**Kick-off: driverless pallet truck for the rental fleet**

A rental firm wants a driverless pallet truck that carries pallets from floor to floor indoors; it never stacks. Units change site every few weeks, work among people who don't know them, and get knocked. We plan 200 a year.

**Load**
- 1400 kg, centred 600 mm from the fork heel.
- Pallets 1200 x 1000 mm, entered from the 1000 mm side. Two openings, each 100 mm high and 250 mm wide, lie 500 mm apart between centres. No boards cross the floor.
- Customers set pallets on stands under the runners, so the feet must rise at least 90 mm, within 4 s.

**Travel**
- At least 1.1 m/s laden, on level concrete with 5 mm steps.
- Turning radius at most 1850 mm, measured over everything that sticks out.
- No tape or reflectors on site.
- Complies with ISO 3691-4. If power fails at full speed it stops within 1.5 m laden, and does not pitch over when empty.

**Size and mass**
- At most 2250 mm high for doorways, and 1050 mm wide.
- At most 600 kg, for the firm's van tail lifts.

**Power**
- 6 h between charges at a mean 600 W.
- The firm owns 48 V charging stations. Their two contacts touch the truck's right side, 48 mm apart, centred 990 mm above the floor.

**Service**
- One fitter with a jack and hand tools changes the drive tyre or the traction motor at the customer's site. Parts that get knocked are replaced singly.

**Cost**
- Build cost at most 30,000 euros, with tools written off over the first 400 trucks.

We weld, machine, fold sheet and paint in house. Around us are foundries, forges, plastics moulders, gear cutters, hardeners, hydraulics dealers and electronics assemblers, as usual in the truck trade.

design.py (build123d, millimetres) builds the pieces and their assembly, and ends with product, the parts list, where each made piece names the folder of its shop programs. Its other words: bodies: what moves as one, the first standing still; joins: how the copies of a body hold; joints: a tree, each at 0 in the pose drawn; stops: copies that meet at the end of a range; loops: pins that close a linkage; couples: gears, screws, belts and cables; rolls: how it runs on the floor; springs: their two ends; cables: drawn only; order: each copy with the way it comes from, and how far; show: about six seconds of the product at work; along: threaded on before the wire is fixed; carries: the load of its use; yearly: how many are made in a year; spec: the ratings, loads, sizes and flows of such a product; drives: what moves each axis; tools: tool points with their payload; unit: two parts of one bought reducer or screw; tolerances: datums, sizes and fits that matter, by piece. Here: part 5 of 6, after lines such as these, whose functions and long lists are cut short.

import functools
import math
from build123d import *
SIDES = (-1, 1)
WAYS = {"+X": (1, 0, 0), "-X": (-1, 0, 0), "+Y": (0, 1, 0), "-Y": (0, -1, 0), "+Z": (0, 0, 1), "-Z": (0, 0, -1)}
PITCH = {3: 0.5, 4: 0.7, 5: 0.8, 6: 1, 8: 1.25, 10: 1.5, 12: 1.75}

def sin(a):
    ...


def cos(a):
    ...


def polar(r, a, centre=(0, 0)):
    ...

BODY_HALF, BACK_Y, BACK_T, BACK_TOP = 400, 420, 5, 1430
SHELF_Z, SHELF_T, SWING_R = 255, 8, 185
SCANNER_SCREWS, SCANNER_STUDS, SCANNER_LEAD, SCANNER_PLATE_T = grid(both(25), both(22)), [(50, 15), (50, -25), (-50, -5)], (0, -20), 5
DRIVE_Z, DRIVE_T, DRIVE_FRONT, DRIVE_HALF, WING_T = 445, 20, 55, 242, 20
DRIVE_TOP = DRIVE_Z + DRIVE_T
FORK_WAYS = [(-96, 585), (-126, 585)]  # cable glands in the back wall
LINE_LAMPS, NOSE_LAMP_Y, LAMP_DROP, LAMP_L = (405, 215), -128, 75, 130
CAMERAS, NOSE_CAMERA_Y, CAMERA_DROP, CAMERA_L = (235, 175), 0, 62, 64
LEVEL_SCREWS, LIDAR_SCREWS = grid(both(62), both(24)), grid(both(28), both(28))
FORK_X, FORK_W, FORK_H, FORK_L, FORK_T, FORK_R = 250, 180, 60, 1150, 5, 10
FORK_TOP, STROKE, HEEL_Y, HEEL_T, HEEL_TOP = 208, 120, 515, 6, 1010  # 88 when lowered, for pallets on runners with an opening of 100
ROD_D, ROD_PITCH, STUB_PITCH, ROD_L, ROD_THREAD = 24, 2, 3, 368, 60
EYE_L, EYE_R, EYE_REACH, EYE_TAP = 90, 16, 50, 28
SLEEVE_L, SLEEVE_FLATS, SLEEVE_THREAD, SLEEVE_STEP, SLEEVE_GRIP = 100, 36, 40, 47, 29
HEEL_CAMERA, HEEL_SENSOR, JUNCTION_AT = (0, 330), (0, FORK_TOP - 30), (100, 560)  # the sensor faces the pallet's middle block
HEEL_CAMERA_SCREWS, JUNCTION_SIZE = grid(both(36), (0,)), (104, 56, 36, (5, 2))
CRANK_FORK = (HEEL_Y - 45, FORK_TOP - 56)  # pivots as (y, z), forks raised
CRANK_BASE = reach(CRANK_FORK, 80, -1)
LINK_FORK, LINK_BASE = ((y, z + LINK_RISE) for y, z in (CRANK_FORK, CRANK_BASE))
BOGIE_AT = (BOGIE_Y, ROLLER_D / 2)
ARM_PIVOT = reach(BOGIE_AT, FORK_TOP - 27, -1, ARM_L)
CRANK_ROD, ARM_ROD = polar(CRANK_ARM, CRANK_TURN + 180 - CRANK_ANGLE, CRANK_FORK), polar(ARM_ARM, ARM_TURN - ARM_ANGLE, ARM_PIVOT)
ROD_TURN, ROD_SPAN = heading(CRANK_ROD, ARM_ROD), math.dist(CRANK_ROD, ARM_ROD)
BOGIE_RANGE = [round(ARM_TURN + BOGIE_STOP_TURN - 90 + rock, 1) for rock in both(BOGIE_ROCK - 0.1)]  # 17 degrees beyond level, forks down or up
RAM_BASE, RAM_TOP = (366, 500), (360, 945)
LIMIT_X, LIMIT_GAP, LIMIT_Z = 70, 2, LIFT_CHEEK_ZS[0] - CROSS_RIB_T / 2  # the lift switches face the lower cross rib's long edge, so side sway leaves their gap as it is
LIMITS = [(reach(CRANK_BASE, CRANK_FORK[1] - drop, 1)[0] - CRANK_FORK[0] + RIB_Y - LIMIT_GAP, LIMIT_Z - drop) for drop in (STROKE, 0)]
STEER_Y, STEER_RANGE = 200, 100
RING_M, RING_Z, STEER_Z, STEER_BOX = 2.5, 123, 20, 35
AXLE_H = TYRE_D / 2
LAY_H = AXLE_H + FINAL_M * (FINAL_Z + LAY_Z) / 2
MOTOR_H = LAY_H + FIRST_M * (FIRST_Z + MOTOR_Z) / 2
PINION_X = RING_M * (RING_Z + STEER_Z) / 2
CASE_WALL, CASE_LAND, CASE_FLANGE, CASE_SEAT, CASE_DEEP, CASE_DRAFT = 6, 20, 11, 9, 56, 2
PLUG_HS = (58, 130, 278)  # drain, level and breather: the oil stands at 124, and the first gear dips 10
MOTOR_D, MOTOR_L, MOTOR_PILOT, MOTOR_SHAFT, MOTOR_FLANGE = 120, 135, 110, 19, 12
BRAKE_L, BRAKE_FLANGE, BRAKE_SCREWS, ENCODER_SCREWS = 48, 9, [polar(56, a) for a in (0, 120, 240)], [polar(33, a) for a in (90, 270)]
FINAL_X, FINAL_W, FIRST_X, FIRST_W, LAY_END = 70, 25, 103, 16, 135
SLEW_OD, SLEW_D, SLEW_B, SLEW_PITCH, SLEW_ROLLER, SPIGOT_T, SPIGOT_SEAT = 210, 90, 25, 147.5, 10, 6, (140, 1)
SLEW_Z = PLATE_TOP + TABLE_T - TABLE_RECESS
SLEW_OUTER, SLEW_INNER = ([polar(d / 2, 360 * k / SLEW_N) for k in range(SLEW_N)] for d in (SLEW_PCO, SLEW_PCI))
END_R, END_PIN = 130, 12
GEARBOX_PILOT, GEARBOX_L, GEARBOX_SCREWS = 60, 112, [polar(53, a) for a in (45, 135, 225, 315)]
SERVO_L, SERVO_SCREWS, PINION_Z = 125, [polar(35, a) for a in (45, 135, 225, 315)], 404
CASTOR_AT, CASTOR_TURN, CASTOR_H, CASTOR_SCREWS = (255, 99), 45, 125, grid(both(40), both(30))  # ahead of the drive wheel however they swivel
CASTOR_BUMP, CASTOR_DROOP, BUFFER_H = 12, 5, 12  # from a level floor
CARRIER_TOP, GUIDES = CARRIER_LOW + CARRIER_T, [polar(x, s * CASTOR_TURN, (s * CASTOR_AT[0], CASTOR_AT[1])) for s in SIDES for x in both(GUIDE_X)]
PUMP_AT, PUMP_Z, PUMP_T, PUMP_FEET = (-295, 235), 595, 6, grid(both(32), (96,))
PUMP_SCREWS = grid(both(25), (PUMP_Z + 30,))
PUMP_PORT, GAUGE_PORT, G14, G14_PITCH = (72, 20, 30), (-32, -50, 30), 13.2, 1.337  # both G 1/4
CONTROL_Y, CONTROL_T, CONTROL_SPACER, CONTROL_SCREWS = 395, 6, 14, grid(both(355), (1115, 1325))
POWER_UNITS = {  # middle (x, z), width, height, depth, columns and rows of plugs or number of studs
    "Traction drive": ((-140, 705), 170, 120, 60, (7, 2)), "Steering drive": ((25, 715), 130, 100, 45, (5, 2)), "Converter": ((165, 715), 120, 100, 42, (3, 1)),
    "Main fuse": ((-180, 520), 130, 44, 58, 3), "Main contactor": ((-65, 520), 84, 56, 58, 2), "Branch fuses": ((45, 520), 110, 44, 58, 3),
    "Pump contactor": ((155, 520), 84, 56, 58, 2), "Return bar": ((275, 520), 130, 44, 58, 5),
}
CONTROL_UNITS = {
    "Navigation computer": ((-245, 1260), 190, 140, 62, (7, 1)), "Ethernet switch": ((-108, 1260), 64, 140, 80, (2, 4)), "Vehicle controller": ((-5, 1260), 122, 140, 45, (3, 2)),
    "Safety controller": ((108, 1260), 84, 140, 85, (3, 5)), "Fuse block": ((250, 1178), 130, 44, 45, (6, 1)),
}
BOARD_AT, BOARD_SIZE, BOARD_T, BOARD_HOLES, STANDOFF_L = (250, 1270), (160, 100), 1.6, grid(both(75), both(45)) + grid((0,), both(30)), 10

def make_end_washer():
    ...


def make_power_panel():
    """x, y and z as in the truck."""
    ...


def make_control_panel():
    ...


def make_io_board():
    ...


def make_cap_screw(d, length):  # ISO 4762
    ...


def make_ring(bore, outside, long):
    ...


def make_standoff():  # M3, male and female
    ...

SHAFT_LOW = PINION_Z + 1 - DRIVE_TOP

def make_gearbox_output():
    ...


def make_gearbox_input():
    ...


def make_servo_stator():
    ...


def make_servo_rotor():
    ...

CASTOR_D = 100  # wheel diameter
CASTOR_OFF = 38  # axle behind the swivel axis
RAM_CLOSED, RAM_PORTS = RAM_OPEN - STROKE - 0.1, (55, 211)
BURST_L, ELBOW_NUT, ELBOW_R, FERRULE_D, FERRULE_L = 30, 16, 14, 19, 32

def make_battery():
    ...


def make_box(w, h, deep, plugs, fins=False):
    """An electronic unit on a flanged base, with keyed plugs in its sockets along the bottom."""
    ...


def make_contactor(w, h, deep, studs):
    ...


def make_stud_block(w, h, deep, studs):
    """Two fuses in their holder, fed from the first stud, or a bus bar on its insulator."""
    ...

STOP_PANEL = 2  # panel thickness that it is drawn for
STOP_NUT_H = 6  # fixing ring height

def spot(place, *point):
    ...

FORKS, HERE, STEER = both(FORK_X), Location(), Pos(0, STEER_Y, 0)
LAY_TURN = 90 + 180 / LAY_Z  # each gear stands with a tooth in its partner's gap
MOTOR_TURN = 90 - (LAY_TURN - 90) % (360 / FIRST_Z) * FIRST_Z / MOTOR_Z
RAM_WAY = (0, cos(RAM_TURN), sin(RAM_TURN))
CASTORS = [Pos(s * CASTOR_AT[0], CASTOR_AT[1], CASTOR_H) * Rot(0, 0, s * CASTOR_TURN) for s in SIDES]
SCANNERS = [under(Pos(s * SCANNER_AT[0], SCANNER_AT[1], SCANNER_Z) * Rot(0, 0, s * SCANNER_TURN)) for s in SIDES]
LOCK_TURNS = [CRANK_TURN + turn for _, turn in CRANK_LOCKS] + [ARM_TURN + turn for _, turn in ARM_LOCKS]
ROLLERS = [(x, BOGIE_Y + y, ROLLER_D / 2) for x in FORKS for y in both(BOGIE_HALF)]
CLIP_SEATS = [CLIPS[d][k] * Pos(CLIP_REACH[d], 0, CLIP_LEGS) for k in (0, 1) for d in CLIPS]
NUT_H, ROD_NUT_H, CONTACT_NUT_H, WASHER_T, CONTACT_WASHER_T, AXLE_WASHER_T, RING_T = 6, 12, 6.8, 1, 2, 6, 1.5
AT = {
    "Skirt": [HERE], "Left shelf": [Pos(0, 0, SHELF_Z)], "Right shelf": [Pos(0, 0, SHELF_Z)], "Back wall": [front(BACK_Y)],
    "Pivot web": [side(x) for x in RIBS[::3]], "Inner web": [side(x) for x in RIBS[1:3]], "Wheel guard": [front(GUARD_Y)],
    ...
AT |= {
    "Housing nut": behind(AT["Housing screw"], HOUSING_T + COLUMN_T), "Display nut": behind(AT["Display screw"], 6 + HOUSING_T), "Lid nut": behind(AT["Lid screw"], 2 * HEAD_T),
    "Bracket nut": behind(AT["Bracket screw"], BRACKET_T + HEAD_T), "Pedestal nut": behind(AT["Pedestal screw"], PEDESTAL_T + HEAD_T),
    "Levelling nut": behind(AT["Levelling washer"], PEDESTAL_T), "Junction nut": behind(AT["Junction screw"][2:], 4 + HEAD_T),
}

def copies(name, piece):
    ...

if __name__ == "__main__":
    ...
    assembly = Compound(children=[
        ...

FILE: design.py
        *copies("Gearbox output", make_gearbox_output()),  # Gearbox output
        *copies("Gearbox input", make_gearbox_input()),  # Gearbox input
        *copies("Gearbox screw", make_cap_screw(6, 25)),  # Gearbox screw
        *copies("Servo stator", make_servo_stator()),  # Servo stator
        *copies("Servo rotor", make_servo_rotor()),  # Servo rotor
        *copies("Servo screw", make_cap_screw(5, 16)),  # Servo screw
        *copies("End washer", make_end_washer()),  # End washer
        *copies("End screw", make_cap_screw(6, 16)),  # End screw
        *copies("Battery", make_battery()),  # Battery
        *copies("Battery screw", make_cap_screw(6, 10)),  # Battery screw
        *copies("Power panel", make_power_panel()),  # Power panel
        *copies("Panel foot screw", make_cap_screw(6, 16)),  # Panel foot screw
        *copies("Control panel", make_control_panel()),  # Control panel
        *copies("Panel spacer", make_ring(5.3, 12, CONTROL_SPACER)),  # Panel spacer
        *copies("Panel screw", make_cap_screw(5, 25)),  # Panel screw
        *copies("Traction drive", make_box(*POWER_UNITS["Traction drive"][1:], fins=True)),  # Traction drive
        *copies("Steering drive", make_box(*POWER_UNITS["Steering drive"][1:], fins=True)),  # Steering drive
        *copies("Converter", make_box(*POWER_UNITS["Converter"][1:], fins=True)),  # Converter
        *copies("Main fuse", make_stud_block(*POWER_UNITS["Main fuse"][1:])),  # Main fuse
        *copies("Branch fuses", make_stud_block(*POWER_UNITS["Branch fuses"][1:])),  # Branch fuses
        *copies("Return bar", make_stud_block(*POWER_UNITS["Return bar"][1:])),  # Return bar
        *copies("Main contactor", make_contactor(*POWER_UNITS["Main contactor"][1:])),  # Main contactor
        *copies("Pump contactor", make_contactor(*POWER_UNITS["Pump contactor"][1:])),  # Pump contactor
        *copies("Navigation computer", make_box(*CONTROL_UNITS["Navigation computer"][1:], fins=True)),  # Navigation computer
        *copies("Ethernet switch", make_box(*CONTROL_UNITS["Ethernet switch"][1:])),  # Ethernet switch
        *copies("Vehicle controller", make_box(*CONTROL_UNITS["Vehicle controller"][1:])),  # Vehicle controller
        *copies("Safety controller", make_box(*CONTROL_UNITS["Safety controller"][1:])),  # Safety controller
        *copies("Fuse block", make_box(*CONTROL_UNITS["Fuse block"][1:])),  # Fuse block
        *copies("Power unit screw", make_cap_screw(4, 10)),  # Power unit screw
        *copies("Control unit screw", make_cap_screw(4, 10)),  # Control unit screw
        *copies("IO board", make_io_board()),  # IO board
        *copies("Standoff", make_standoff()),  # Standoff
        *copies("Board screw", make_cap_screw(3, 6)),  # Board screw
    ])


# ---------------------------------------------------------------- the product: pieces
S235, S355, DC01, ALU = "mild steel S235", "structural steel S355", "steel DC01", "aluminium 5052-H32"
CRMO, CASED, C45, NBR = "alloy steel 42CrMo4", "case-hardening steel 16MnCr5", "steel C45", "rubber NBR"
BAR_ALU, CAST_ALU, POM, BRASS = "aluminium 6061-T6", "aluminium A356", "acetal (POM)", "brass C360"
BLACK, ZINC, GROUND, TREAD = "#17181a paint", "zinc steel", "ground steel", "#e8a012 plastic"
DARK, RED, WHITE, BRIGHT = "black plastic", "red plastic", "white plastic", "stainless steel"


def made(material, finish, threads=()):
    return {"material": material, "finish": finish, **({"threads": threads} if threads else {})}


def bought(name, material=None, finish=None, grams=None, threads=None):
    return {k: v for k, v in {"bought": name, "material": material, "finish": finish, "grams": grams, "threads": threads}.items() if v}


def tapped(d, mouths, depth, pitch=None, way="+Z"):
    return [{"male": False, "d": d, "pitch": pitch or PITCH[d], "from": list(p), "to": list(Vector(p) + Vector(WAYS[way]) * depth)} for p in mouths]


def stem(d, pitch, z0, z1):
    return [{"male": True, "d": d, "pitch": pitch, "from": [0, 0, z0], "to": [0, 0, z1]}]


def end_taps(long):
    return tapped(6, [(-long / 2, 0, 0)], 12, way="+X") + tapped(6, [(long / 2, 0, 0)], 12, way="-X")


BARREL_22 = stem(22, 1.5, 0, -14)
# The ball bearings are sealed (2RS), which their names here leave out
PIECES = {
    "Skirt": made(S235, BLACK),
    "Left shelf": made(S235, BLACK),
    "Right shelf": made(S235, BLACK),
    "Back wall": made(S235, BLACK, tapped(16, [(x, z, 0) for x, z in FORK_WAYS], BACK_T, 1.5) + tapped(12, [(LIMIT_X, z, 0) for _, z in LIMITS], BACK_T, 1)),
    "Charge side": made(S235, BLACK),
    "Switch side": made(S235, BLACK),
    "Battery tray": made(S235, BLACK),
    "Top plate": made(S235, BLACK),
    "Scanner tray": made(S235, BLACK),
    "Scanner shield": made(S235, BLACK),
    "Hood tab": made(S235, BLACK),
    "Clip post": made(S235, BLACK),
    "Wheel guard": made(S235, BLACK),
    "Castor guide": made(S235, BLACK),
    "Pivot web": made(S355, BLACK),
    "Inner web": made(S355, BLACK),
    "Wing plate": made(S355, BLACK),
    "Cylinder lug": made(S355, BLACK),
    "Drive plate": made(S355, BLACK, tapped(12, [(-END_R, 0, 0)], DRIVE_T, 1)),
    "Guide bush": bought("wrapped composite bush 16 x 18 x 20", "steel", "tin-plated steel", 8),
    "Castor carrier": made(S355, ZINC),
    "Castor spring": made("spring steel", "blackened steel"),
    "Castor shim": made(S235, ZINC),
    "Castor buffer": bought("polyurethane buffer ring 16 x 28 x 12, 90 Shore A", "polyurethane", RED, 6),
    "Castor plate": bought("swivel castor, top plate 100 x 85, 100 x 40 polyurethane, 300 kg", "zinc steel", ZINC, 360),
    "Castor fork": bought("swivel castor, top plate 100 x 85, 100 x 40 polyurethane, 300 kg", "zinc steel", ZINC, 450),
    "Castor wheel": bought("swivel castor, top plate 100 x 85, 100 x 40 polyurethane, 300 kg", "polyurethane", TREAD, 380),
    "Castor screw": bought("ISO10642 M8x30"),
    "Castor nut": bought("ISO7040 M8"),
    "Shoulder screw": bought("shoulder screw ISO 7379 16 x 140, M12", "steel", "blackened steel", 270, stem(12, 1.75, 0, -18)),
    "Shoulder nut": bought("ISO4035 M12"),
    "Hole plug": bought("hole plug 28 mm, flat head 33, panel 6", "PA6", DARK, 3),
    "Hood": made("ABS", "#d0170c paint"),
    "Hood screw": bought("ISO7380 M5x10"),
    "Hood sleeve": bought("steel spacer 5.3 x 9 x 3.5", "mild steel", ZINC, 1.1),
    "Hood washer": bought("large or penny washer ISO7093 M5, 15 x 1, zinc steel", "mild steel", ZINC, 1.2),
    "Charge washer": bought("large or penny washer ISO7093 M5, 15 x 1, zinc steel", "mild steel", ZINC, 1.2),
    "Deck": made(DC01, BLACK),
    "Deck screw": bought("ISO7380 M5x10"),
    "Light strip": bought("side-bend LED strip 24 V 6 W, 20 x 10, in a polyurethane diffuser, self-adhesive", "TPU", "#4a35f0 plastic", 150),
    "Service cover": made(S235, BLACK),
    "Cover screw": bought("ISO7380 M6x10", finish=BRIGHT),
    "Bumper rail": made(ALU, BLACK),
    "Contact edge": bought("safety contact edge 54 x 20, 8k2, self-adhesive", "rubber", "black rubber", 1100),
    "Rail screw": bought("ISO7380 M5x10", finish=BRIGHT),
    "Scanner base": bought("safety laser scanner 270 degrees, 24 V 4 W, with a port for a second scanner", "aluminium", BLACK, 480, tapped(5, [(x, y, 0) for x, y in SCANNER_SCREWS], 10)),
    "Scanner optics": bought("safety laser scanner 270 degrees, 24 V 4 W, with a port for a second scanner", "PC", DARK, 190),
    "Scanner screw": bought("ISO10642 M5x12"),
    "Scanner plate": made(S235, BLACK),
    "Scanner stud": bought("ISO4026 M8x50", finish=BRIGHT),
    "Scanner nut": bought("ISO4035 M8", finish=BRIGHT),
    "Rear scanner base": bought("safety laser scanner 270 degrees, 24 V 4 W, with a port for a second scanner", "aluminium", BLACK, 480, tapped(5, [(x, y, 0) for x, y in SCANNER_SCREWS], 10)),
    "Rear scanner optics": bought("safety laser scanner 270 degrees, 24 V 4 W, with a port for a second scanner", "PC", DARK, 190),
    "Rear bracket": made(S235, BLACK),
    "Rear scanner screw": bought("ISO10642 M5x12"),
    "Rear bracket screw": bought("ISO7380 M5x10"),
    "Pendant holder": made(S235, BLACK),
    "Pendant": bought("CAN hand pendant 24 V with magnet back", "ABS", "dark grey plastic", 320),
    "Holder screw": bought("ISO7380 M5x10"),
    "Pendant socket": bought("M12 panel socket, 5 poles, with its plug", "brass", "nickel", 30, stem(12, 1, 0, -18)),
    "Charge block": made(POM, DARK),
    "Charge screw": bought("ISO7380 M5x16"),
    "Charge contact": made(BRASS, "nickel"),
    "Contact stud": bought("ISO4026 M8x50", "brass", "nickel"),
    "Contact washer": bought("large washer ISO 7093 M8", "brass", "nickel", 7),
    "Contact nut": bought("ISO4032 M8", "brass", "nickel"),
    "Cable lug": bought("tubular cable lug 16 mm2, M8", "copper, tinned", "tin", 4.5),
    "Spring washer": bought("spring lock washer DIN 7980 M8, drawn pressed flat", "spring steel", ZINC, 1.1),
    "Isolator body": bought("battery isolator switch 48 V 250 A", "PA6", DARK, 260, stem(22, 1.5, 0, 10)),
    "Isolator knob": bought("battery isolator switch 48 V 250 A", "PA6", RED, 20),
    "Side lamp": bought("LED turn lamp 24 V 2 W", "PC", WHITE, 70, stem(12, 1, 0, -18)),
    "Gland": bought("GLAND M16"),
    "Shelf grommet": bought("rubber grommet 24 x 17 x 8", "rubber", "black rubber", 5),
    "Edge grommet": bought("rubber grommet 14 x 9 x 6", "rubber", "black rubber", 2),
    "Large clip band": bought("P-clip 14 mm, band 12 wide, rubber-lined steel, M5", "zinc steel", ZINC, 6.3),
    "Large clip liner": bought("P-clip 14 mm, band 12 wide, rubber-lined steel, M5", "rubber", "black rubber", 1.5),
    "Small clip band": bought("P-clip 10 mm, band 12 wide, rubber-lined steel, M5", "zinc steel", ZINC, 5.4),
    "Small clip liner": bought("P-clip 10 mm, band 12 wide, rubber-lined steel, M5", "rubber", "black rubber", 1.1),
    "Clip washer": bought("ISO7089 M5"),
    "Clip screw": bought("ISO4762 M5x8"),
    "Head grommet": bought("rubber grommet 14 x 9 x 3", "rubber", "black rubber", 2),
    "Lid grommet": bought("rubber grommet 24 x 17 x 3", "rubber", "black rubber", 4),
    "Stop button body": bought("emergency stop button 22 mm, 40 mm head, twist release, 2 NC", "PA6", DARK, 14, stem(22, 1.5, -0.5, -13)),
    "Stop button head": bought("emergency stop button 22 mm, 40 mm head, twist release, 2 NC", "PA6", RED, 14),
    "Stop button nut": bought("emergency stop button 22 mm, 40 mm head, twist release, 2 NC", "PA6", "grey plastic", 4, tapped(22, [(0, 0, -STOP_PANEL)], STOP_NUT_H, 1.5, "-Z")),
    "Stop button contacts": bought("emergency stop button 22 mm, 40 mm head, twist release, 2 NC", "PA6", "grey plastic", 28),
    "Button": bought("industrial push button 22 mm, momentary, lit 24 V", "PC", WHITE, 18, BARREL_22),
    "Key switch": bought("key selector switch 22 mm, 2 positions", "zinc", "dark grey plastic", 45, BARREL_22),
    "Contact block": bought("contact block for 22 mm operators, 2 poles, 24 V 6 A", "PA6", "grey plastic", 28),
    "Panel nut": bought("panel nut M22 x 1.5", "PA6", "grey plastic", 3, tapped(22, [(0, 0, 0)], NUT_H, 1.5)),
    "Stem nut": bought("ISO4035 M12x1"),
    "Tower foot": made(S235, BLACK),
    "Column": made(S235, BLACK),
    "Head flange": made(S235, BLACK),
    "Crossbar": made(ALU, BLACK),
    "Nose": made(ALU, BLACK),
    "End plate": made(ALU, BLACK),
    "Head lid": made(ALU, BLACK),
    "Lidar pedestal": made(ALU, BLACK),
    "Lamp bracket": made(S235, BLACK),
    "Camera bracket": made(S235, BLACK),
    "Display housing": made(DC01, BLACK),
    "Console": made(DC01, BLACK),
    "Console cheek": made(DC01, BLACK),
    "Foot screw": bought("ISO4762 M8x16"),
    "Foot pin": bought("slotted spring pin ISO 8752 8 x 16, heavy duty", "spring steel", "blackened steel", 3.6),
    "Housing screw": bought("ISO7380 M5x8", finish=BRIGHT),
    "Display body": bought("7 inch touch screen display 24 V 8 W", "ABS", DARK, 720),
    "Display screen": bought("7 inch touch screen display 24 V 8 W", "glass", WHITE, 60),
    "Display screw": bought("ISO7380 M4x12", finish=BRIGHT),
    "Head screw": bought("ISO4762 M8x12"),
    "Lid screw": bought("ISO7380 M5x10"),
    "Housing nut": bought("CLINCH M5"),
    "Display nut": bought("CLINCH M4"),
    "Lid nut": bought("CLINCH M5"),
    "Bracket nut": bought("CLINCH M5"),
    "Pedestal nut": bought("CLINCH M5"),
    "Levelling nut": bought("CLINCH M5"),
    "Junction nut": bought("CLINCH M4"),
    "Marker lamp": bought("LED marker lamp, white, 24 V 1 W", "PC", WHITE, 45, stem(12, 1, 0, -18)),
    "Red lamp": bought("LED dome lamp 22 mm, red, 24 V 1 W", "PC", RED, 35, BARREL_22),
    "Buzzer": bought("panel buzzer 22 mm, 24 V 1 W", "ABS", DARK, 25, BARREL_22),
    "Antenna": bought("stub antenna, Wi-Fi and 5G, through-hole mount", "TPU", "dark grey plastic", 35, stem(12, 1, 0, -14)),
    "Line lamp": bought("LED line lamp, blue, 24 V 12 W", "aluminium", BLACK, 330, end_taps(LAMP_L)),
    "Line lens": bought("LED line lamp, blue, 24 V 12 W", "PC", "#8f86ff plastic", 40),
    "Camera": bought("depth camera, Ethernet, 24 V 5 W", "aluminium", "dark grey paint", 240, end_taps(CAMERA_L)),
    "Bracket screw": bought("ISO7380 M5x10"),
    "Tilt screw": bought("ISO7380 M6x12"),
    "Pedestal screw": bought("ISO7380 M5x10"),
    "Levelling washer": bought("ISO7089 M5"),
    "Lidar plate": made(BAR_ALU, "black anodised aluminium"),
    "Levelling screw": bought("ISO4762 M5x14"),
    "Lidar screw": bought("ISO10642 M5x12"),
    "Lidar housing": bought("3D lidar, 16 lines, Ethernet, 24 V 10 W", "aluminium", "aluminium", 900, tapped(5, [(x, y, 0) for x, y in LIDAR_SCREWS], 10)),
    "Lidar window": bought("3D lidar, 16 lines, Ethernet, 24 V 10 W", "PC", DARK, 100),
    "Junction box": bought("CAN sensor and lamp box, 10 ports, 24 V, inputs on CANopen Safety", "PA6", DARK, 140),
    "Junction screw": bought("ISO4762 M4x10"),
    "Fork": made(S355, BLACK),
    "Stiffener": made(S355, BLACK),
    "Tip plate": made(S355, BLACK),
    "Tip guard": made(S355, BLACK),
    "Cross rib": made(S355, BLACK),
    "Lift cheek": made(S355, BLACK),
    "Crank cheek": made(S355, BLACK),
    "Link cheek": made(S355, BLACK),
    "Arm cheek": made(S355, BLACK),
    "Tie tube": made(S355, BLACK),
    "Torsion tube": made(S355, BLACK),
    "Bogie plate": made(S355, ZINC),
    "Rod eye": made(C45, ZINC, tapped(ROD_D, [(EYE_REACH, 0, 0)], EYE_TAP, ROD_PITCH, "-X")),
    "Heel plate": made(S355, BLACK, tapped(12, [(*HEEL_SENSOR, 0)], HEEL_T, 1)),
    "Sensor plate": made(S355, BLACK, tapped(12, [(0, 0, 0)], 5, 1)),
    "Pull rod": made(C45, ZINC, stem(ROD_D, ROD_PITCH, 0, EYE_TAP) + stem(ROD_D, ROD_PITCH, ROD_L - ROD_THREAD, ROD_L)),
    "Rod stub": made(C45, ZINC, stem(ROD_D, ROD_PITCH, 0, EYE_TAP) + stem(ROD_D, STUB_PITCH, ROD_L - ROD_THREAD, ROD_L)),
    "Rod sleeve": made(S355, ZINC, tapped(ROD_D, [(0, 0, 0)], SLEEVE_THREAD, ROD_PITCH) + tapped(ROD_D, [(0, 0, SLEEVE_L)], SLEEVE_THREAD, STUB_PITCH, "-Z")),
    "Rod nut": bought("ISO4035 M24x2"),
    "Stub nut": bought("ISO4035 M24"),
    "Pivot bush": bought("flanged composite bush 20 x 23 x 16.5, flange 30", "mild steel strip with sintered bronze and PTFE lining", "tin-plated steel", 16),
    "Eye bush": bought("flanged composite bush 20 x 23 x 16.5, flange 30", "mild steel strip with sintered bronze and PTFE lining", "tin-plated steel", 16),
    "Bogie bush": bought("flanged composite bush 20 x 23 x 11.5, flange 30", "mild steel strip with sintered bronze and PTFE lining", "tin-plated steel", 12),
    "Pivot pin": made(CRMO, GROUND),
    "Rod pin": made(CRMO, GROUND),
    "Bogie pin": made(CRMO, GROUND) | {"folder": "rod_pin"},
    "Bogie stop": bought("ISO2338 8x24"),
    "Tube plug": bought("ribbed flush plug for a tube bore of 40", "LDPE", DARK, 4) | {"flexible": True},
    "Roller axle": made(CRMO, GROUND),
    "Cylinder pin": made(CRMO, GROUND),
    "Pivot circlip": bought("shaft circlip DIN 471 20 x 1.2, groove 19 x 1.3", "spring steel", "blackened steel", 1.3),
    "Cylinder circlip": bought("shaft circlip DIN 471 25 x 1.2, groove 23.9 x 1.3", "spring steel", "blackened steel", 1.9),
    "Axle circlip": bought("shaft circlip DIN 471 25 x 1.2, groove 23.9 x 1.3", "spring steel", "blackened steel", 1.9),
    "Lock pin": bought("slotted spring pin ISO 8752 5 x 32, heavy duty", "spring steel", "blackened steel", 3.0),
    "Axle pin": bought("slotted spring pin ISO 8752 4 x 32, heavy duty", "spring steel", "blackened steel", 1.9),
    "Load roller": bought("polyurethane load roller 80 x 70 on a steel core, 630 kg", "steel and polyurethane", TREAD, 900),
    "Roller bearing outer": bought("BEARING 6204"),
    "Roller bearing inner": bought("BEARING 6204"),
    "Lay bearing outer": bought("BEARING 6204"),
    "Lay bearing inner": bought("BEARING 6204"),
    "Axle bearing outer": bought("BEARING 6205"),
    "Axle bearing inner": bought("BEARING 6205"),
    "Roller spacer": made(S235, ZINC),
    "Photo sensor": bought("photoelectric sensor M12, 24 V PNP", "brass", "nickel", 25, stem(12, 1, 0, 45)),
    "Proximity switch": bought("inductive proximity switch M12, 4 mm, 24 V PNP", "brass", "nickel", 25, stem(12, 1, 0, 45)),
    "Sensor nut": bought("ISO4035 M12x1"),
    "Pallet camera": bought("time-of-flight pallet camera, Ethernet, 24 V 8 W", "aluminium", "dark grey paint", 300, tapped(5, [(x, y, 0) for x, y in HEEL_CAMERA_SCREWS], 10)),
    "Camera screw": bought("ISO10642 M5x12"),
    "Cylinder barrel": bought("hydraulic cylinder 50/30 x 120, eye ends for 25 mm pins, 180 bar", "steel", "grey paint", 3300, tapped(16.7, [(0, -40, z) for z in RAM_PORTS], 12, 1.337, "+Y")),
    "Cylinder rod": bought("hydraulic cylinder 50/30 x 120, eye ends for 25 mm pins, 180 bar", "steel, hard chromed", "chrome", 2270),
    "Burst valve": bought("hose burst valve G 3/8 to M16 x 1.5, 250 bar", "steel", ZINC, 110, stem(16.7, 1.337, 0, -10) + stem(16, 1.5, BURST_L, BURST_L + 8)),
    "Breather": bought("breather filter G 3/8", "brass", "brass", 35, stem(16.7, 1.337, 0, -10)),
    "Hose elbow": bought("crimped hose fitting DN 6, 90 degree elbow with swivel nut M16 x 1.5, 250 bar", "steel", ZINC, 85, tapped(16, [(0, 0, 0)], 7, 1.5)),
    "Hose end": bought("crimped hose fitting DN 6, straight, male G 1/4, 250 bar", "steel", ZINC, 70, stem(G14, G14_PITCH, 0, -10)),
    "Pressure sensor": bought("pressure sensor 0 to 160 bar, G 1/4, 24 V, 4 to 20 mA", "stainless steel", BRIGHT, 80, stem(G14, G14_PITCH, 0, -10)),

    "Power pack": bought("hydraulic pump unit with motor 48 V 1200 W, 4.7 l/min, tank, relief valve set to 105 bar, check and 24 V lowering valves, pressure-compensated flow valve 4.7 l/min", "aluminium, steel and copper", "grey paint", 9500, tapped(8, [(x, 50, z - PUMP_Z) for x, z in PUMP_SCREWS], 18, way="-Y")
                         + tapped(G14, [PUMP_PORT], 12, G14_PITCH, "-X") + tapped(G14, [GAUGE_PORT], 12, G14_PITCH, "+Y")),
    "Pump bracket": made(S235, ZINC),
    "Pump screw": bought("ISO4762 M8x20"),
    "Gear plate": made(S355, ZINC),
    "Hanger plate": made(S355, ZINC),
    "Bearing plate": made(S355, ZINC),
    "Lap screw": bought("ISO4762 M8x35"),
    "Lap pin": bought("ISO2338 8x40"),
    "Gasket": made(NBR, "black rubber"),
    "Gear case": made(CAST_ALU, BLACK, tapped(12, [(0, h, CASE_DEEP) for h in PLUG_HS], 12, 1.5)),
    "Case screw": bought("ISO4762 M6x20"),
    "Case dowel": bought("ISO2338 6x20"),
    "Plug ring": bought("flat sealing ring DIN 7603 12 x 16 x 1.5, copper, for M12", "copper, annealed", "copper", 1.1),
    "Oil plug": bought("screw plug DIN908 M12x1.5, steel, hexagon socket 6", "mild steel S235", ZINC, 13, stem(12, 1.5, 0, -12)),
    "Breather plug": bought("gearbox breather plug M12 x 1.5, with baffle and filter", "brass", "brass", 18, stem(12, 1.5, 0, -9)),
    "Axle": made(CRMO, GROUND),
    "Axle washer": bought("thick washer DIN 7349 M12, 13 x 30 x 6", "steel", ZINC, 27),
    "Axle screw": bought("ISO4762 M12x30"),
    "Wheel hub": made(S355, "blackened steel"),
    "Tyre": bought("polyurethane drive wheel 230 x 75 on a cast iron core, bore 45, 5 holes on 80, 1120 kg", "polyurethane", TREAD, 1200),
    "Wheel core": bought("polyurethane drive wheel 230 x 75 on a cast iron core, bore 45, 5 holes on 80, 1120 kg", "cast iron", "grey paint", 5400),
    "Wheel screw": bought("ISO4762 M10x25"),
    "Final gear": made(CASED, GROUND),
    "Layshaft": made(CASED, GROUND),
    "First gear": made(CASED, GROUND),
    "Motor pinion": made(CASED, GROUND),
    "Steering pinion": made(CASED, GROUND),
    "Hub spacer": made(S235, ZINC),
    "Bearing cap": made(BAR_ALU, "anodised aluminium"),
    "Cap screw": bought("ISO4762 M5x16"),
    "Cap plug": bought("hole plug 32 mm, flat head 37, panel 4", "PA6", DARK, 3),
    "Hub key": bought("parallel key DIN6885 A 8 x 7 x 63, steel C45", "steel C45", "bright steel", 27),
    "First key": bought("parallel key DIN6885 A 8 x 7 x 20, steel C45", "steel C45", "bright steel", 8),
    "Brake key": bought("parallel key DIN6885 A 6 x 6 x 14, steel C45", "steel C45", "bright steel", 4),
    "Steering key": bought("parallel key DIN6885 A 6 x 6 x 25, steel C45", "steel C45", "bright steel", 7),
    "Servo key": bought("parallel key DIN6885 A 5 x 5 x 20, steel C45", "steel C45", "bright steel", 4),
    "Lip seal": bought("rotary shaft seal 30 x 47 x 7, type A, nbr", "rubber", "black rubber", 16),
    "Sealing cap": bought("gearbox end cap seal 40 x 7, nbr on a steel shell", "rubber", "black rubber", 15),
    "Motor stator": bought("servo motor 48 V 1570 W, 5 N m, 3000 rpm, 130 frame", "aluminium, steel and copper", "aluminium", 6200, tapped(6, [(x, y, -MOTOR_L) for x, y in BRAKE_SCREWS], 15)),
    "Motor rotor": bought("servo motor 48 V 1570 W, 5 N m, 3000 rpm, 130 frame", "steel", GROUND, 2500),
    "Pinion pin": bought("slotted spring pin ISO 8752 5 x 28, heavy duty", "spring steel", "blackened steel", 2.6),
    "Motor screw": bought("ISO4762 M8x25"),
    "Brake flange": bought("friction flange for the spring-applied brake, nitrided steel, 127 x 45 x 9", "steel", GROUND, 775),
    "Brake body": bought("two-stage spring-applied brake, 6 N m at once and 16 N m after 0.7 s, 24 V 30 W, bore 19, 128 x 48", "mild steel S235", ZINC, 2340, tapped(4, [(x, y, BRAKE_L) for x, y in ENCODER_SCREWS], 10, way="-Z")),
    "Brake rotor": bought("two-stage spring-applied brake, 6 N m at once and 16 N m after 0.7 s, 24 V 30 W, bore 19, 128 x 48", "steel hub, aluminium disc with linings", DARK, 255),
    "Brake screw": bought("ISO4762 M6x70"),
    "Encoder": bought("absolute magnetic safety encoder kit, two channels, 5 V", "PA6", DARK, 70),
    "Encoder magnet": bought("absolute magnetic safety encoder kit, two channels, 5 V", "ferrite", "dark grey plastic", 25),
    "Encoder screw": bought("ISO4762 M4x10"),
    "Turntable": made(C45, "blackened steel"),
    "Table screw": bought("ISO4762 M10x25"),
    "Table dowel": bought("ISO2338 8x24"),
    "Cable mast": made(S235, ZINC),
    "Mast screw": bought("ISO4762 M6x16"),
    "Steering bearing outer": bought("bolted crossed roller bearing 90 x 210 x 25, static 76.8 kN", "bearing steel", GROUND, 3041),
    "Steering bearing inner": bought("bolted crossed roller bearing 90 x 210 x 25, static 76.8 kN", "bearing steel", GROUND, 1859, tapped(8, [(x, y, 0) for x, y in SLEW_INNER], SLEW_B)),
    "Spigot": made(S355, "blackened steel"),
    "Outer ring screw": bought("ISO4762 M8x30"),
    "Inner ring screw": bought("ISO4762 M8x45"),
    "Stop pin": bought("slotted spring pin ISO 8752 12 x 30, heavy duty", "spring steel", "blackened steel", 16.5),
    "Gearbox case": bought("planetary gearbox 35:1, size 80, 50 N m", "steel and aluminium", "aluminium", 1700, tapped(5, [(x, y, GEARBOX_L) for x, y in SERVO_SCREWS], 12, way="-Z")),
    "Gearbox output": bought("planetary gearbox 35:1, size 80, 50 N m", "steel", GROUND, 800, tapped(6, [(0, 0, SHAFT_LOW)], 16)),
    "Gearbox input": bought("planetary gearbox 35:1, size 80, 50 N m", "steel", GROUND, 200),
    "Gearbox screw": bought("ISO4762 M6x25"),
    "Servo stator": bought("servo motor 48 V 400 W, 1.27 N m, 3000 rpm, with absolute safety encoder", "aluminium, steel and copper", BLACK, 1000),
    "Servo rotor": bought("servo motor 48 V 400 W, 1.27 N m, 3000 rpm, with absolute safety encoder", "steel", GROUND, 400),
    "Servo screw": bought("ISO4762 M5x16"),
    "End washer": made(S235, ZINC),
    "End screw": bought("ISO4762 M6x16"),
    "Battery": bought("LiFePO4 battery 48 V 100 Ah in a steel case, with BMS protection and thermistors", "steel", "#2c4f86 paint", 50000),
    "Battery screw": bought("ISO4762 M6x10"),
    "Power panel": made(ALU, "aluminium"),
    "Panel foot screw": bought("ISO4762 M6x16"),
    "Control panel": made(ALU, "aluminium"),
    "Panel spacer": bought("aluminium spacer 5.3 x 12 x 14", "aluminium", "aluminium", 3),
    "Panel screw": bought("ISO4762 M5x25"),
    "Traction drive": bought("servo drive 48 V, 45 A, 120 A peak, CAN, safe stop 1 and torque off, logic input with precharge, encoder output", "aluminium", BLACK, 1500),
    "Steering drive": bought("servo drive 48 V, 12 A, 35 A peak, CAN, safe torque off, logic input with precharge, encoder output", "aluminium", BLACK, 600),
    "Converter": bought("isolated DC converter 48 V to 24 V 300 W, fused", "aluminium", "aluminium", 650),
    "Main fuse": bought("fuse holder 80 V with two fuses, 10 A and 100 A", "PA6", WHITE, 160),
    "Branch fuses": bought("fuse holder 80 V with two fuses, 20 A and 40 A", "PA6", WHITE, 130),
    "Return bar": bought("bus bar 250 A, 5 studs", "copper", "copper", 190),
    "Main contactor": bought("contactor 48 V 150 A, coil 24 V 4 W, with mirror contact", "PA6", DARK, 400),
    "Pump contactor": bought("contactor 48 V 100 A, coil 24 V 4 W", "PA6", DARK, 380),
    "Navigation computer": bought("fanless computer 24 V 45 W, with Wi-Fi and 5G", "aluminium", "dark grey paint", 1700),
    "Ethernet switch": bought("Ethernet switch, 7 ports with power over Ethernet, 24 V 6 W", "steel", "#2c4f86 paint", 450),
    "Vehicle controller": bought("vehicle controller with inertial sensor, CAN, 24 V 8 W", "aluminium", "aluminium", 650),
    "Safety controller": bought("two-channel safety controller 24 V 5 W, with two encoder inputs, CANopen Safety, force-guided relays and a two-pole safe brake output 24 V 2 A", "PA6", "yellow plastic", 400),
    "Fuse block": bought("fuse block 24 V, 5 ways with blade fuses", "PA6", DARK, 160),
    "Power unit screw": bought("ISO4762 M4x10"),
    "Control unit screw": bought("ISO4762 M4x10"),
    "IO board": made("FR4", "green"),
    "Standoff": bought("hexagon standoff M3 x 10, male and female", "brass", "brass", 2, stem(3, 0.5, 0, -6) + tapped(3, [(0, 0, STANDOFF_L)], 7, way="-Z")),
    "Board screw": bought("ISO4762 M3x6"),
}


def every(*names):
    return [f"{name}-{k + 1}" for name in names for k in range(len(AT[name]))]


def some(name, *numbers):
    return [f"{name}-{k}" for k in numbers]


def one(name, number=1):
    return f"{name}-{number}"


def halves(k, *names):
    """The copies on the left (k = 0) or on the right (k = 1)."""
    return [c for name in names for c in every(name)[k * len(AT[name]) // 2:(k + 1) * len(AT[name]) // 2]]


def joined(how, first, second):
    """Each of the first copies to each of the second."""
    return [[a, b, how] for a in first for b in second]


def paired(how, first, second):
    """The first copies, in equal runs, to the second in turn."""
    return [[a, second[k * len(second) // len(first)], how] for k, a in enumerate(first)]


def pivot_parts(name, *pivots):
    """The two bushes, circlips or bearings of each of those pins or rollers."""
    return [one(name, 2 * k - j) for k in pivots for j in (1, 0)]


# ---------------------------------------------------------------- the product: bodies, joins and joints
HANDS, TANDEM = ((0, "left"), (1, "right")), ("roller", "tip roller")
FORK_WELDMENT = ("Fork", "Stiffener", "Heel plate", "Tip plate", "Tip guard", "Sensor plate", "Cross rib", "Lift cheek")
CLIP_PARTS = ("Large clip band", "Large clip liner", "Small clip band", "Small clip liner", "Clip washer", "Clip screw")
BODIES = {
    "chassis": every("Skirt"),
    "drive frame": every("Gear plate", "Hanger plate", "Bearing plate", "Lap screw", "Lap pin", "Gasket", "Gear case", "Case screw", "Case dowel", "Oil plug", "Breather plug", "Plug ring", "Axle bearing outer", "Lip seal", "Sealing cap", "Bearing cap", "Cap screw", "Cap plug", "Lay bearing outer", "Motor stator", "Motor screw",
                         "Brake flange", "Brake body", "Brake screw", "Encoder", "Encoder screw", "Turntable", "Table screw", "Table dowel", "Cable mast", "Mast screw", "Steering bearing outer", "Outer ring screw")
    + some("Stop pin", 3) + halves(1, *CLIP_PARTS),
    "wheel": every("Axle", "Wheel hub", "Tyre", "Wheel core", "Wheel screw", "Final gear", "Hub spacer", "Hub key", "Axle bearing inner", "Axle circlip", "Axle washer", "Axle screw"),
    "layshaft": every("Layshaft", "First gear", "First key", "Lay bearing inner"),
    "motor rotor": every("Motor rotor", "Motor pinion", "Pinion pin", "Brake rotor", "Brake key", "Encoder magnet"),
    "steering pinion": every("Gearbox output", "Steering pinion", "Steering key", "End washer", "End screw"),
    "servo rotor": every("Servo rotor", "Servo key", "Gearbox input"),
    "barrel": every("Cylinder barrel", "Burst valve", "Hose elbow", "Breather"),
    "ram": every("Cylinder rod"),
    "cranks": every("Torsion tube", "Tube plug", "Crank cheek") + some("Rod pin", 1, 2) + some("Lock pin", 1, 2) + pivot_parts("Pivot bush", 1, 2, 5, 6),
    "forks": every(*FORK_WELDMENT, "Photo sensor", "Pallet camera", "Camera screw") + some("Sensor nut", 1, 2, 3) + some("Junction box", 1) + some("Junction screw", 1, 2)
    + some("Pivot pin", *range(5, 11)) + pivot_parts("Pivot circlip", *range(5, 11)) + some("Cylinder pin", 2) + some("Cylinder circlip", 3, 4),
}
for k, hand in HANDS:
    BODIES |= {
        f"{hand} link": halves(k, "Link cheek") + some("Tie tube", 1 + k) + pivot_parts("Pivot bush", 3 + k, 7 + k),
        f"{hand} arm": halves(k, "Arm cheek", "Bogie pin", "Bogie stop") + some("Tie tube", 3 + k) + some("Rod pin", 3 + k) + some("Lock pin", 3 + k, 5 + k) + pivot_parts("Pivot bush", 9 + k),
        f"{hand} rod": halves(k, "Pull rod", "Rod sleeve", "Rod stub", "Rod nut", "Stub nut", "Rod eye", "Eye bush"),
        f"{hand} bogie": halves(k, "Bogie plate", "Bogie bush", "Roller axle", "Axle pin", "Roller spacer", "Roller bearing inner"),
        **{f"{hand} {name}": some("Load roller", n) + pivot_parts("Roller bearing outer", n) for n, name in enumerate(TANDEM, 2 * k + 1)},
        f"{hand} carrier": halves(k, "Castor carrier", "Castor plate", "Castor shim", "Castor buffer", "Castor screw", "Castor nut", "Shoulder screw", "Shoulder nut"),
        f"{hand} castor fork": halves(k, "Castor fork"),
        f"{hand} castor wheel": halves(k, "Castor wheel"),
    }

SIDE_PLATES, SHELVES, HEAD_FLOORS = every("Switch side", "Charge side"), every("Left shelf", "Right shelf"), every("Crossbar", "Crossbar", "Nose")
JOINS = [
    *joined("weld", every("Skirt", "Back wall"), SHELVES), *[join for names in (every("Pivot web"), every("Inner web"), every("Castor guide"), SIDE_PLATES) for join in paired("weld", names, SHELVES)],
    *joined("weld", every("Skirt", "Pivot web", "Inner web", "Drive plate", "Wing plate", "Top plate") + SIDE_PLATES, every("Back wall")), *joined("weld", every("Wheel guard"), every("Inner web")),
    *joined("weld", every("Inner web", "Wing plate", "Cylinder lug", "Clip post"), every("Drive plate")), *paired("weld", every("Pivot web"), every("Wing plate")), *paired("weld", SIDE_PLATES, every("Wing plate")),
    *joined("weld", every("Battery tray", "Top plate"), SIDE_PLATES), *joined("weld", every("Scanner tray"), every("Skirt")), *paired("weld", every("Hood tab"), SIDE_PLATES),
    *paired("weld", every("Scanner shield"), every("Scanner tray")), *paired("weld", every("Scanner shield"), SHELVES),
    *joined("weld", every("Tower foot", "Head flange"), every("Column")), *joined("weld", every("Console cheek"), every("Console", "Display housing")), *joined("weld", every("Console"), every("Display housing")),
    *joined("weld", every("Nose") + some("End plate", 1, 2), every("Crossbar")), *joined("weld", some("End plate", 3), every("Nose")),
    *joined("weld", every("Fork", "Stiffener", "Cross rib", "Lift cheek"), every("Heel plate")), *joined("weld", every("Lift cheek") + some("Stiffener", 2, 3), every("Cross rib")),
    *paired("weld", every("Stiffener"), every("Fork")), *paired("weld", every("Tip plate"), every("Fork")), *paired("weld", every("Tip guard"), every("Tip plate")), *paired("weld", every("Sensor plate"), every("Tip plate")),
    *paired("weld", every("Tip guard"), every("Fork")), *paired("weld", every("Stiffener"), every("Tip plate")),
    *joined("weld", every("Crank cheek"), every("Torsion tube")), *paired("weld", every("Link cheek", "Arm cheek"), every("Tie tube")), *paired("solder", every("Contact stud"), every("Charge contact")),
    *paired("press", every("Bogie stop"), every("Arm cheek")), *joined("press", every("Tube plug"), every("Torsion tube")),
    *paired("press", every("Bogie bush"), every("Bogie plate")), *paired("press", every("Axle pin"), some("Bogie plate", 1, 2, 1, 2, 3, 4, 3, 4)),
    *paired("press", every("Pivot bush"), every("Crank cheek", "Link cheek") * 2 + every("Arm cheek")), *paired("press", every("Eye bush"), every("Rod eye")), *paired("press", every("Guide bush"), every("Castor guide")),
    *paired("press", every("Lock pin"), some("Crank cheek", 2, 4) + some("Arm cheek", 2, 4, 2, 4)), *paired("press", every("Roller bearing outer"), every("Load roller")),
    *paired("snap", every("Pivot circlip"), every("Pivot pin")), *paired("snap", every("Cylinder circlip"), every("Cylinder pin")), *joined("snap", every("Axle circlip"), every("Axle")),
    *joined("press", some("Axle bearing inner", 2) + every("Hub key"), every("Axle")), *joined("press", every("Lay bearing inner", "First key", "First gear"), every("Layshaft")),
    *joined("press", every("Lip seal", "Sealing cap", "Case dowel"), every("Gear plate")),
    *paired("press", every("Table dowel"), every("Hanger plate", "Gear plate")), *paired("press", every("Stop pin"), every("Drive plate", "Drive plate", "Turntable")), *joined("press", every("Foot pin"), every("Top plate")),
    *joined("press", every("Pinion pin"), every("Motor pinion")), *joined("press", every("Brake key", "Encoder magnet"), every("Motor rotor")), *joined("press", every("Steering key"), every("Gearbox output")),
    *joined("press", every("Servo key"), every("Servo rotor")), *joined("press", every("Lap pin"), every("Hanger plate")),
    *joined("glue", every("Motor pinion"), every("Motor rotor")),  # retaining compound: it shares the torque with the pin, and keeps the oil out of the bore
    *joined("press", every("Housing nut"), every("Column")), *joined("press", every("Display nut"), every("Display housing")), *joined("press", every("Junction nut"), every("Crossbar")),
    *paired("press", every("Lid nut"), HEAD_FLOORS), *paired("press", every("Bracket nut"), HEAD_FLOORS * 2),
    *joined("press", every("Pedestal nut"), every("Head lid")), *joined("press", every("Levelling nut"), every("Lidar pedestal")),
    *paired("snap", every("Contact block"), every("Button", "Key switch")), *paired("snap", every("Shelf grommet"), SHELVES + SHELVES[:1] + SHELVES), *joined("snap", every("Edge grommet"), every("Skirt")), *paired("snap", every("Hole plug", "Cap plug"), SIDE_PLATES * 2 + every("Bearing cap")),
    *paired("snap", every("Head grommet"), HEAD_FLOORS * 2), *paired("snap", every("Lid grommet"), every("Head lid", "Lidar pedestal")),
    *joined("glue", every("Light strip"), every("Hood")), *joined("glue", every("Contact edge"), every("Bumper rail")), *joined("magnet", every("Pendant"), every("Pendant holder")),
]

X, Z = [1, 0, 0], [0, 0, 1]


def hinge(name, base, moves, at, axis=X, **more):
    return {"name": name, "type": "hinge", "on": base, "moves": moves, "at": list(at), "axis": axis, **more}


def loop(a, b, *at):
    return {"between": [a, b], "at": list(at), "axis": X}


JOINTS = [
    hinge("steering", "chassis", "drive frame", (0, STEER_Y, SLEW_Z + SLEW_B / 2), Z, range=[-STEER_RANGE, STEER_RANGE]),
    hinge("traction", "drive frame", "wheel", (0, STEER_Y, AXLE_H)),
    hinge("layshaft", "drive frame", "layshaft", (FIRST_X, STEER_Y, LAY_H)),
    hinge("traction motor", "drive frame", "motor rotor", (0, STEER_Y, MOTOR_H)),
    hinge("steering pinion", "chassis", "steering pinion", (PINION_X, STEER_Y, DRIVE_TOP), Z),
    hinge("steering motor", "chassis", "servo rotor", (PINION_X, STEER_Y, DRIVE_TOP + GEARBOX_L), Z),
    hinge("cylinder foot", "chassis", "barrel", (0, *RAM_BASE)),
    {"name": "lift", "type": "slide", "on": "barrel", "moves": "ram", "at": [0, *RAM_TOP], "axis": list(RAM_WAY), "range": [-STROKE, 0]},
    hinge("cranks", "chassis", "cranks", (-FORK_X, *CRANK_BASE)),
    hinge("fork frame", "cranks", "forks", (-FORK_X, *CRANK_FORK)),
]
LOOPS, SPRINGS, ROLLING = [loop("ram", "forks", 0, *RAM_TOP)], [], [["traction", one("Tyre")]]
STOPS_AT = [{"joint": "steering", "at": s * STEER_RANGE, "between": some("Stop pin", 3, k)} for k, s in enumerate(SIDES, 1)]
for k, hand in HANDS:
    x, castor = FORKS[k], CASTORS[k].position
    JOINTS += [
        hinge(f"{hand} link", "chassis", f"{hand} link", (x, *LINK_BASE)),
        hinge(f"{hand} rod", "cranks", f"{hand} rod", (x, *CRANK_ROD)),
        hinge(f"{hand} arm", "forks", f"{hand} arm", (x, *ARM_PIVOT)),
        hinge(f"{hand} bogie", f"{hand} arm", f"{hand} bogie", (x, *BOGIE_AT), range=BOGIE_RANGE, holds_by="load"),  # the floor keeps it level
        *[hinge(f"{hand} {name}", f"{hand} bogie", f"{hand} {name}", at) for name, at in zip(TANDEM, ROLLERS[2 * k:])],
        {"name": f"{hand} suspension", "type": "slide", "on": "chassis", "moves": f"{hand} carrier", "at": list(castor), "axis": Z, "range": [-CASTOR_DROOP, CASTOR_BUMP]},
        hinge(f"{hand} swivel", f"{hand} carrier", f"{hand} castor fork", castor, Z),
        hinge(f"{hand} castor", f"{hand} castor fork", f"{hand} castor wheel", castor + Vector(0, CASTOR_OFF, CASTOR_D / 2 - CASTOR_H)),
    ]
    LOOPS += [loop(f"{hand} link", "forks", x, *LINK_FORK), loop(f"{hand} rod", f"{hand} arm", x, *ARM_ROD)]
    ROLLING += [[f"{hand} {name}", roller] for name, roller in zip(TANDEM, halves(k, "Load roller"))] + [[f"{hand} castor", one("Castor wheel", k + 1)]]
    SPRINGS += [{"copy": name, "from": [f"{hand} carrier", [*at, CARRIER_TOP]], "to": ["chassis", [*at, SHELF_Z]]} for name, at in zip(halves(k, "Castor spring"), GUIDES[2 * k:])]
    STOPS_AT += [{"joint": f"{hand} bogie", "at": end, "between": [one("Bogie plate", 2 * k + 1), one("Bogie stop", 2 * k + 1)]} for end in BOGIE_RANGE]
    STOPS_AT += [{"joint": f"{hand} suspension", "at": CASTOR_BUMP, "between": [one("Castor buffer", 2 * k + 1), one("Castor guide", 2 * k + 1)]},
                 {"joint": f"{hand} suspension", "at": -CASTOR_DROOP, "between": [one("Shoulder screw", 2 * k + 1), one("Castor guide", 2 * k + 1)]}]


# ---------------------------------------------------------------- the product: order of assembly
def put(names, way, travel):
    return {"put": every(names) if isinstance(names, str) else names, "from": list(WAYS[way] if isinstance(way, str) else way), "travel": travel}


def led(names, *path):
    """Comes by several straight moves, given from its place outward."""
    return {"put": every(names) if isinstance(names, str) else names, "path": [list(p) for p in path]}


def axis_of(copy):
    name, _, number = copy.rpartition("-")
    return tuple(round(v, 4) + 0 for v in AT[name][int(number) - 1].z_axis.direction)


def home(names, travel=None, *before):
    """Screws, nuts, bushes and the like go in along their own z, after any moves before; those that point one way share a step."""
    names, ways = every(names) if isinstance(names, str) else names, {}
    for c in names:
        ways.setdefault(axis_of(c), []).append(c)
    if before:
        return [led(same, Vector(way) * travel, *before) for way, same in ways.items()]
    return [put(same, way, travel or int(PIECES[same[0].rpartition("-")[0]]["bought"].rpartition("x")[2]) + 5) for way, same in ways.items()]


def first(names):
    return {"put": every(names) if isinstance(names, str) else names}


def group(name, *steps):
    return {"group": name, "steps": list(steps)}


def lever_steps(cheek, k, tie, *pivots):
    near, far = halves(k, cheek)
    return [first([near]), put(some("Tie tube", tie), "+X", 30), put([far], "+X", 30), *home(pivot_parts("Pivot bush", *pivots), 25)]


def lock_pin(n):
    return put(some("Lock pin", n), (0, *polar(1, LOCK_TURNS[(n - 1) // 2])), 45)


def roller_steps(n):
    rings = zip(pivot_parts("Roller bearing outer", n), pivot_parts("Roller bearing inner", n))
    return group(f"roller {n}", first(some("Load roller", n)), *[put(list(bearing), (s, 0, 0), 25) for s, bearing in zip(SIDES, rings)])


def linkage(k, hand):
    """Pull rod, upper link, bogie and roller arm of one fork."""
    eyes, bushes, rod_way = halves(k, "Rod eye"), halves(k, "Eye bush"), (0, cos(ROD_TURN), sin(ROD_TURN))
    back, plates, spacers, rollers = [-v for v in rod_way], halves(k, "Bogie plate"), halves(k, "Roller spacer"), (2 * k + 1, 2 * k + 2)
    return [
        group(f"{hand} rod end", first(eyes[1:]), put(halves(k, "Rod stub"), back, 40), *home(bushes[2:], 25), put(halves(k, "Stub nut"), back, 60)),
        group(f"{hand} rod", first(eyes[:1]), put(halves(k, "Pull rod"), rod_way, 40), *home(bushes[:2], 25), put(halves(k, "Rod nut"), rod_way, 60), put(halves(k, "Rod sleeve"), rod_way, 50), put([f"@{hand} rod end"], rod_way, 50)),
        group(f"{hand} link", *lever_steps("Link cheek", k, 1 + k, 3 + k, 7 + k)),
        *[roller_steps(n) for n in rollers],
        group(f"{hand} bogie", first(plates[:1]), put(halves(k, "Roller axle"), "+X", 20), put(spacers[::2], "+X", 90), put([f"@roller {n}" for n in rollers], "+X", 90), put(spacers[1::2], "+X", 20), put(plates[1:], "+X", 20),
              *home(halves(k, "Bogie bush"), 20), put(halves(k, "Axle pin"), "+Z", 40)),
        group(f"{hand} arm", *lever_steps("Arm cheek", k, 3 + k, 9 + k), *home(halves(k, "Bogie stop"), 30), put([f"@{hand} bogie"], "-Z", 100), put(halves(k, "Bogie pin"), "+X", 135), lock_pin(5 + k)),
    ]


def pinned(left, travel=165):
    """A left and a right pivot pin, pushed in from the middle of the truck, and their circlips."""
    return [put(some("Pivot pin", left), "+X", travel), put(some("Pivot pin", left + 1), "-X", travel), *home(pivot_parts("Pivot circlip", left, left + 1), 8)]


def castor_nut(copy, castor):
    """It comes in from the side, over the wheel."""
    out = AT["Castor nut"][int(copy.rpartition("-")[2]) - 1].position - castor.position
    return led([copy], (0, 0, -11), (out.X, out.Y, 0))


def scanner_steps(k, hand):
    """A scanner goes in through its window and drops into the tray; then the studs come down through their nuts and its plate."""
    out = spot(SCANNERS[k], 0, 150, 0) - SCANNERS[k].position
    nuts = [some("Scanner nut", *range(start + 3 * k, start + 3 * k + 3)) for start in (1, 7)]
    return [group(f"{hand} scanner", first(halves(k, "Scanner base", "Scanner optics")), put(halves(k, "Scanner plate"), "+Z", 15), *home(halves(k, "Scanner screw"))),
            led([f"@{hand} scanner"], (0, 0, 7), out), led(nuts[0], out), put(halves(k, "Scanner stud"), "+Z", 55), led(nuts[1], (0, 0, -10), out)]


def rear_scanner_steps(k, hand):
    """A rear scanner comes up from below on its bracket, which is screwed on through the back wall."""
    return [group(f"{hand} rear scanner", first(halves(k, "Rear scanner base", "Rear scanner optics")), put(halves(k, "Rear bracket"), "+Z", 15), *home(halves(k, "Rear scanner screw"))),
            led([f"@{hand} rear scanner"], (0, -3, 0), (0, 0, -200)), *home(halves(k, "Rear bracket screw"))]


# Weldments are reamed and coated before anything is pressed into them. The gearbox's tight bearings go on warm (90 degrees) and so does the first gear (160), while an anvil through the gear plate backs the layshaft, so no force passes a ball.
# Gear oil (0.45 l, to the level plug) and hydraulic oil (0.7 l) go in last, and are no pieces
ORDER = [
    first("Back wall"), put(every("Pivot web", "Inner web"), "-Y", 150), put("Wheel guard", "-Z", 130), put(SHELVES, "-Y", 150), put("Drive plate", "-Y", 380), put("Wing plate", "+Z", 60), put("Cylinder lug", "+Z", 80), put("Clip post", "+Z", 20), put("Top plate", "+Z", 90),
    put("Castor guide", "+Z", 130), put("Charge side", "+X", 40), put("Switch side", "-X", 40), put("Battery tray", "-Y", 260), put("Hood tab", "-Y", 60), put("Skirt", "-Z", 230), put("Scanner shield", "-Z", 230), put("Scanner tray", "-Z", 130),
    put(every("Guide bush")[::2], "-Z", 130), put(every("Guide bush")[1::2], "+Z", 30), put(some("Stop pin", 1, 2), "+Z", 45), put("Foot pin", "+Z", 25),
    *home(every("Gland", "Shelf grommet", "Edge grommet", "Hole plug"), 20), put(some("Proximity switch", 1, 2), "+Y", 60), put(some("Sensor nut", 4, 5), "+Y", 45),
    *[step for k, hand in HANDS for step in linkage(k, hand)],
    group("cranks", first("Torsion tube"), *[put(some("Crank cheek", n), (s, 0, 0), 140) for s, ns in zip(SIDES, ((2, 1), (3, 4))) for n in ns], *home(pivot_parts("Pivot bush", 1, 2, 5, 6) + every("Tube plug"), 25)),
    group("linkage", first(["@cranks"]), *[step for k, hand in HANDS for step in (put([f"@{hand} rod"], "+Y", 120), put(some("Rod pin", 1 + k), "+X", 135), lock_pin(1 + k),
                                                                                put([f"@{hand} arm"], "+Y", 120), put(some("Rod pin", 3 + k), "+X", 135), lock_pin(3 + k))]),
    group("fork frame", first("Heel plate"), put("Fork", "-Z", 80), put("Stiffener", "-Y", 1090), put("Lift cheek", "-Y", 60), put("Cross rib", "-Y", 200), put("Tip plate", "+Y", 60), put("Tip guard", "-Z", 60), put("Sensor plate", "-Z", 70),
          put(["@linkage"], "-Z", 120), *pinned(5), put(some("Pivot pin", 9), "-X", 175), put(some("Pivot pin", 10), "+X", 175), *home(pivot_parts("Pivot circlip", 9, 10), 25),
          put(["@left link", "@right link"], "-Y", 80), *pinned(7),
          led(some("Photo sensor", 1, 2), (0, -40, 0), (0, 0, -60)), led(some("Sensor nut", 1, 2), (0, -35, 0), (0, 0, -60)), put(some("Photo sensor", 3), "-Y", 80), put(some("Sensor nut", 3), "-Y", 80),
          put("Pallet camera", "-Y", 80), *home("Camera screw"), put(some("Junction box", 1), "-Y", 80), *home(some("Junction screw", 1, 2))),
    led(every("Cylinder barrel", "Cylinder rod"), (0, 0, 370), (0, -450, 0)), *home(every("Burst valve", "Breather"), 20),
    put(["@fork frame"], "+Y", 200), *pinned(1), *pinned(3), put("Cylinder pin", "-X", 80), *home("Cylinder circlip", 8),
    *[step for k, hand in HANDS for step in scanner_steps(k, hand)],
    *[step for k, hand in HANDS for step in rear_scanner_steps(k, hand)],
    *[group(f"{hand} castor", first(halves(k, "Castor carrier")), *[put([shim], "-Z", 20) for shim in reversed(halves(k, "Castor shim"))], put(halves(k, "Castor plate", "Castor fork", "Castor wheel"), "-Z", 30),
            *home(halves(k, "Castor screw")), *[castor_nut(nut, CASTORS[k]) for nut in halves(k, "Castor nut")], put(halves(k, "Castor buffer"), "+Z", 20)) for k, hand in HANDS],
    put("Castor spring", "-Z", 230), put(["@left castor", "@right castor"], "-Z", 120), *home("Shoulder screw", 380, (0, -300, 0)), *home("Shoulder nut", 130),
    group("motor", first(every("Motor stator", "Motor rotor")), put("Motor pinion", "+X", 45), put("Pinion pin", (0, cos(MOTOR_TURN), sin(MOTOR_TURN)), 80), put("Brake flange", "-X", 80),
          put("Brake key", (0, cos(MOTOR_TURN), sin(MOTOR_TURN)), 15), put(every("Brake body", "Brake rotor"), "-X", 75), *home("Brake screw"), put(every("Encoder", "Encoder magnet"), "-X", 25), *home("Encoder screw")),
    group("turntable", first("Turntable"), put("Cable mast", "-Z", 105), *home("Mast screw")),
    group("bearing plate", first("Bearing plate"), put(some("Axle bearing inner", 1) + some("Axle bearing outer", 1), "-X", 30), put("Bearing cap", "-X", 30), *home("Cap screw")),
    group("axle", first("Axle"), put(every("Hub key"), "+Z", 15)),
    group("layshaft", first("Layshaft"), put("First key", (0, cos(LAY_TURN), sin(LAY_TURN)), 15), put(some("Lay bearing inner", 1) + some("Lay bearing outer", 1), "-X", 25)),
    group("drive unit", first("Gear plate"), put(some("Lip seal", 1), "-X", 20), put(some("Lip seal", 2), "+X", 20), put(["@axle"], "-X", 70), put(some("Axle bearing inner", 2) + some("Axle bearing outer", 2), "+X", 55),
          put(["@layshaft"], "+X", 80), put("Final gear", "+X", 75), put("Axle circlip", "+X", 10), put("First gear", "+X", 50), put(some("Lay bearing inner", 2) + some("Lay bearing outer", 2), "+X", 25), put("Sealing cap", "-X", 20),
          put("Case dowel", "+X", 25), put("Gasket", "+X", 80), put("Gear case", "+X", 80), *home("Case screw"), *home("Plug ring", 10), *home(every("Oil plug", "Breather plug"), 20),
          put("Wheel hub", "-X", 130), put("Hanger plate", "-X", 60), put("Lap pin", "-X", 30),
          put("Table dowel", "+Z", 25), put(["@turntable"], "+Z", 30), *home("Table screw"), put(some("Stop pin", 3), "+Z", 30), put(every("Steering bearing outer", "Steering bearing inner"), "+Z", 85), *home("Outer ring screw"), put("Spigot", "+Z", 70),
          led(every("Tyre", "Wheel core"), (-137, 0, 0), (0, 0, -130)), *home("Wheel screw", 100), put("Hub spacer", "-X", 50), led(["@bearing plate"], (-35, 0, 0), (0, 0, -130)), *home("Lap screw"),
          put("Axle washer", "-X", 35), *home("Axle screw", 60), put("Cap plug", "-X", 15), put(["@motor"], "-X", 250), *home("Motor screw", 160)),  # wheel and motor are changed the same way in the truck, steered to 90 degrees
    put(["@drive unit"], "-Z", 500), *home("Inner ring screw", 80, (0, -300, 0)), *home("Hose elbow", 15), put(some("Proximity switch", 3), "+Z", 40), put(some("Sensor nut", 6), "+Z", 40),
    *[put(some(f"{size} clip band", n) + some(f"{size} clip liner", n), axis_of(one(f"{size} clip band", n)), 25) for size in ("Large", "Small") for n in (1, 2)],
    *[led([washer], seat.x_axis.direction * 3, seat.z_axis.direction * 30) for washer, seat in zip(every("Clip washer"), CLIP_SEATS)], *home("Clip screw", 35),
    group("steering gear", first(every("Gearbox case", "Gearbox output", "Gearbox input")), put("Steering key", (*polar(1, 180 / STEER_Z), 0), 50), put("Steering pinion", "-Z", 45), put("End washer", "-Z", 15), *home("End screw")),
    put(["@steering gear"], "+Z", 80), *home("Gearbox screw", 140, (0, -300, 0)),
    group("servo", first(every("Servo stator", "Servo rotor")), put("Servo key", "+X", 40)), put(["@servo"], "+Z", 40), *home("Servo screw", 150, (0, -300, 0)),
    group("power pack", first("Power pack"), put("Pump bracket", "+Y", 20), *home(some("Pump screw", 1, 2)), *home(every("Hose end", "Pressure sensor"), 20)),
    put(["@power pack"], "-Y", 360), *home(some("Pump screw", 3, 4), 400, (0, -400, 0)),
    put("Power panel", "-Y", 90), *home("Panel foot screw"), put(every(*POWER_UNITS), "-Y", 80), *home("Power unit screw"),
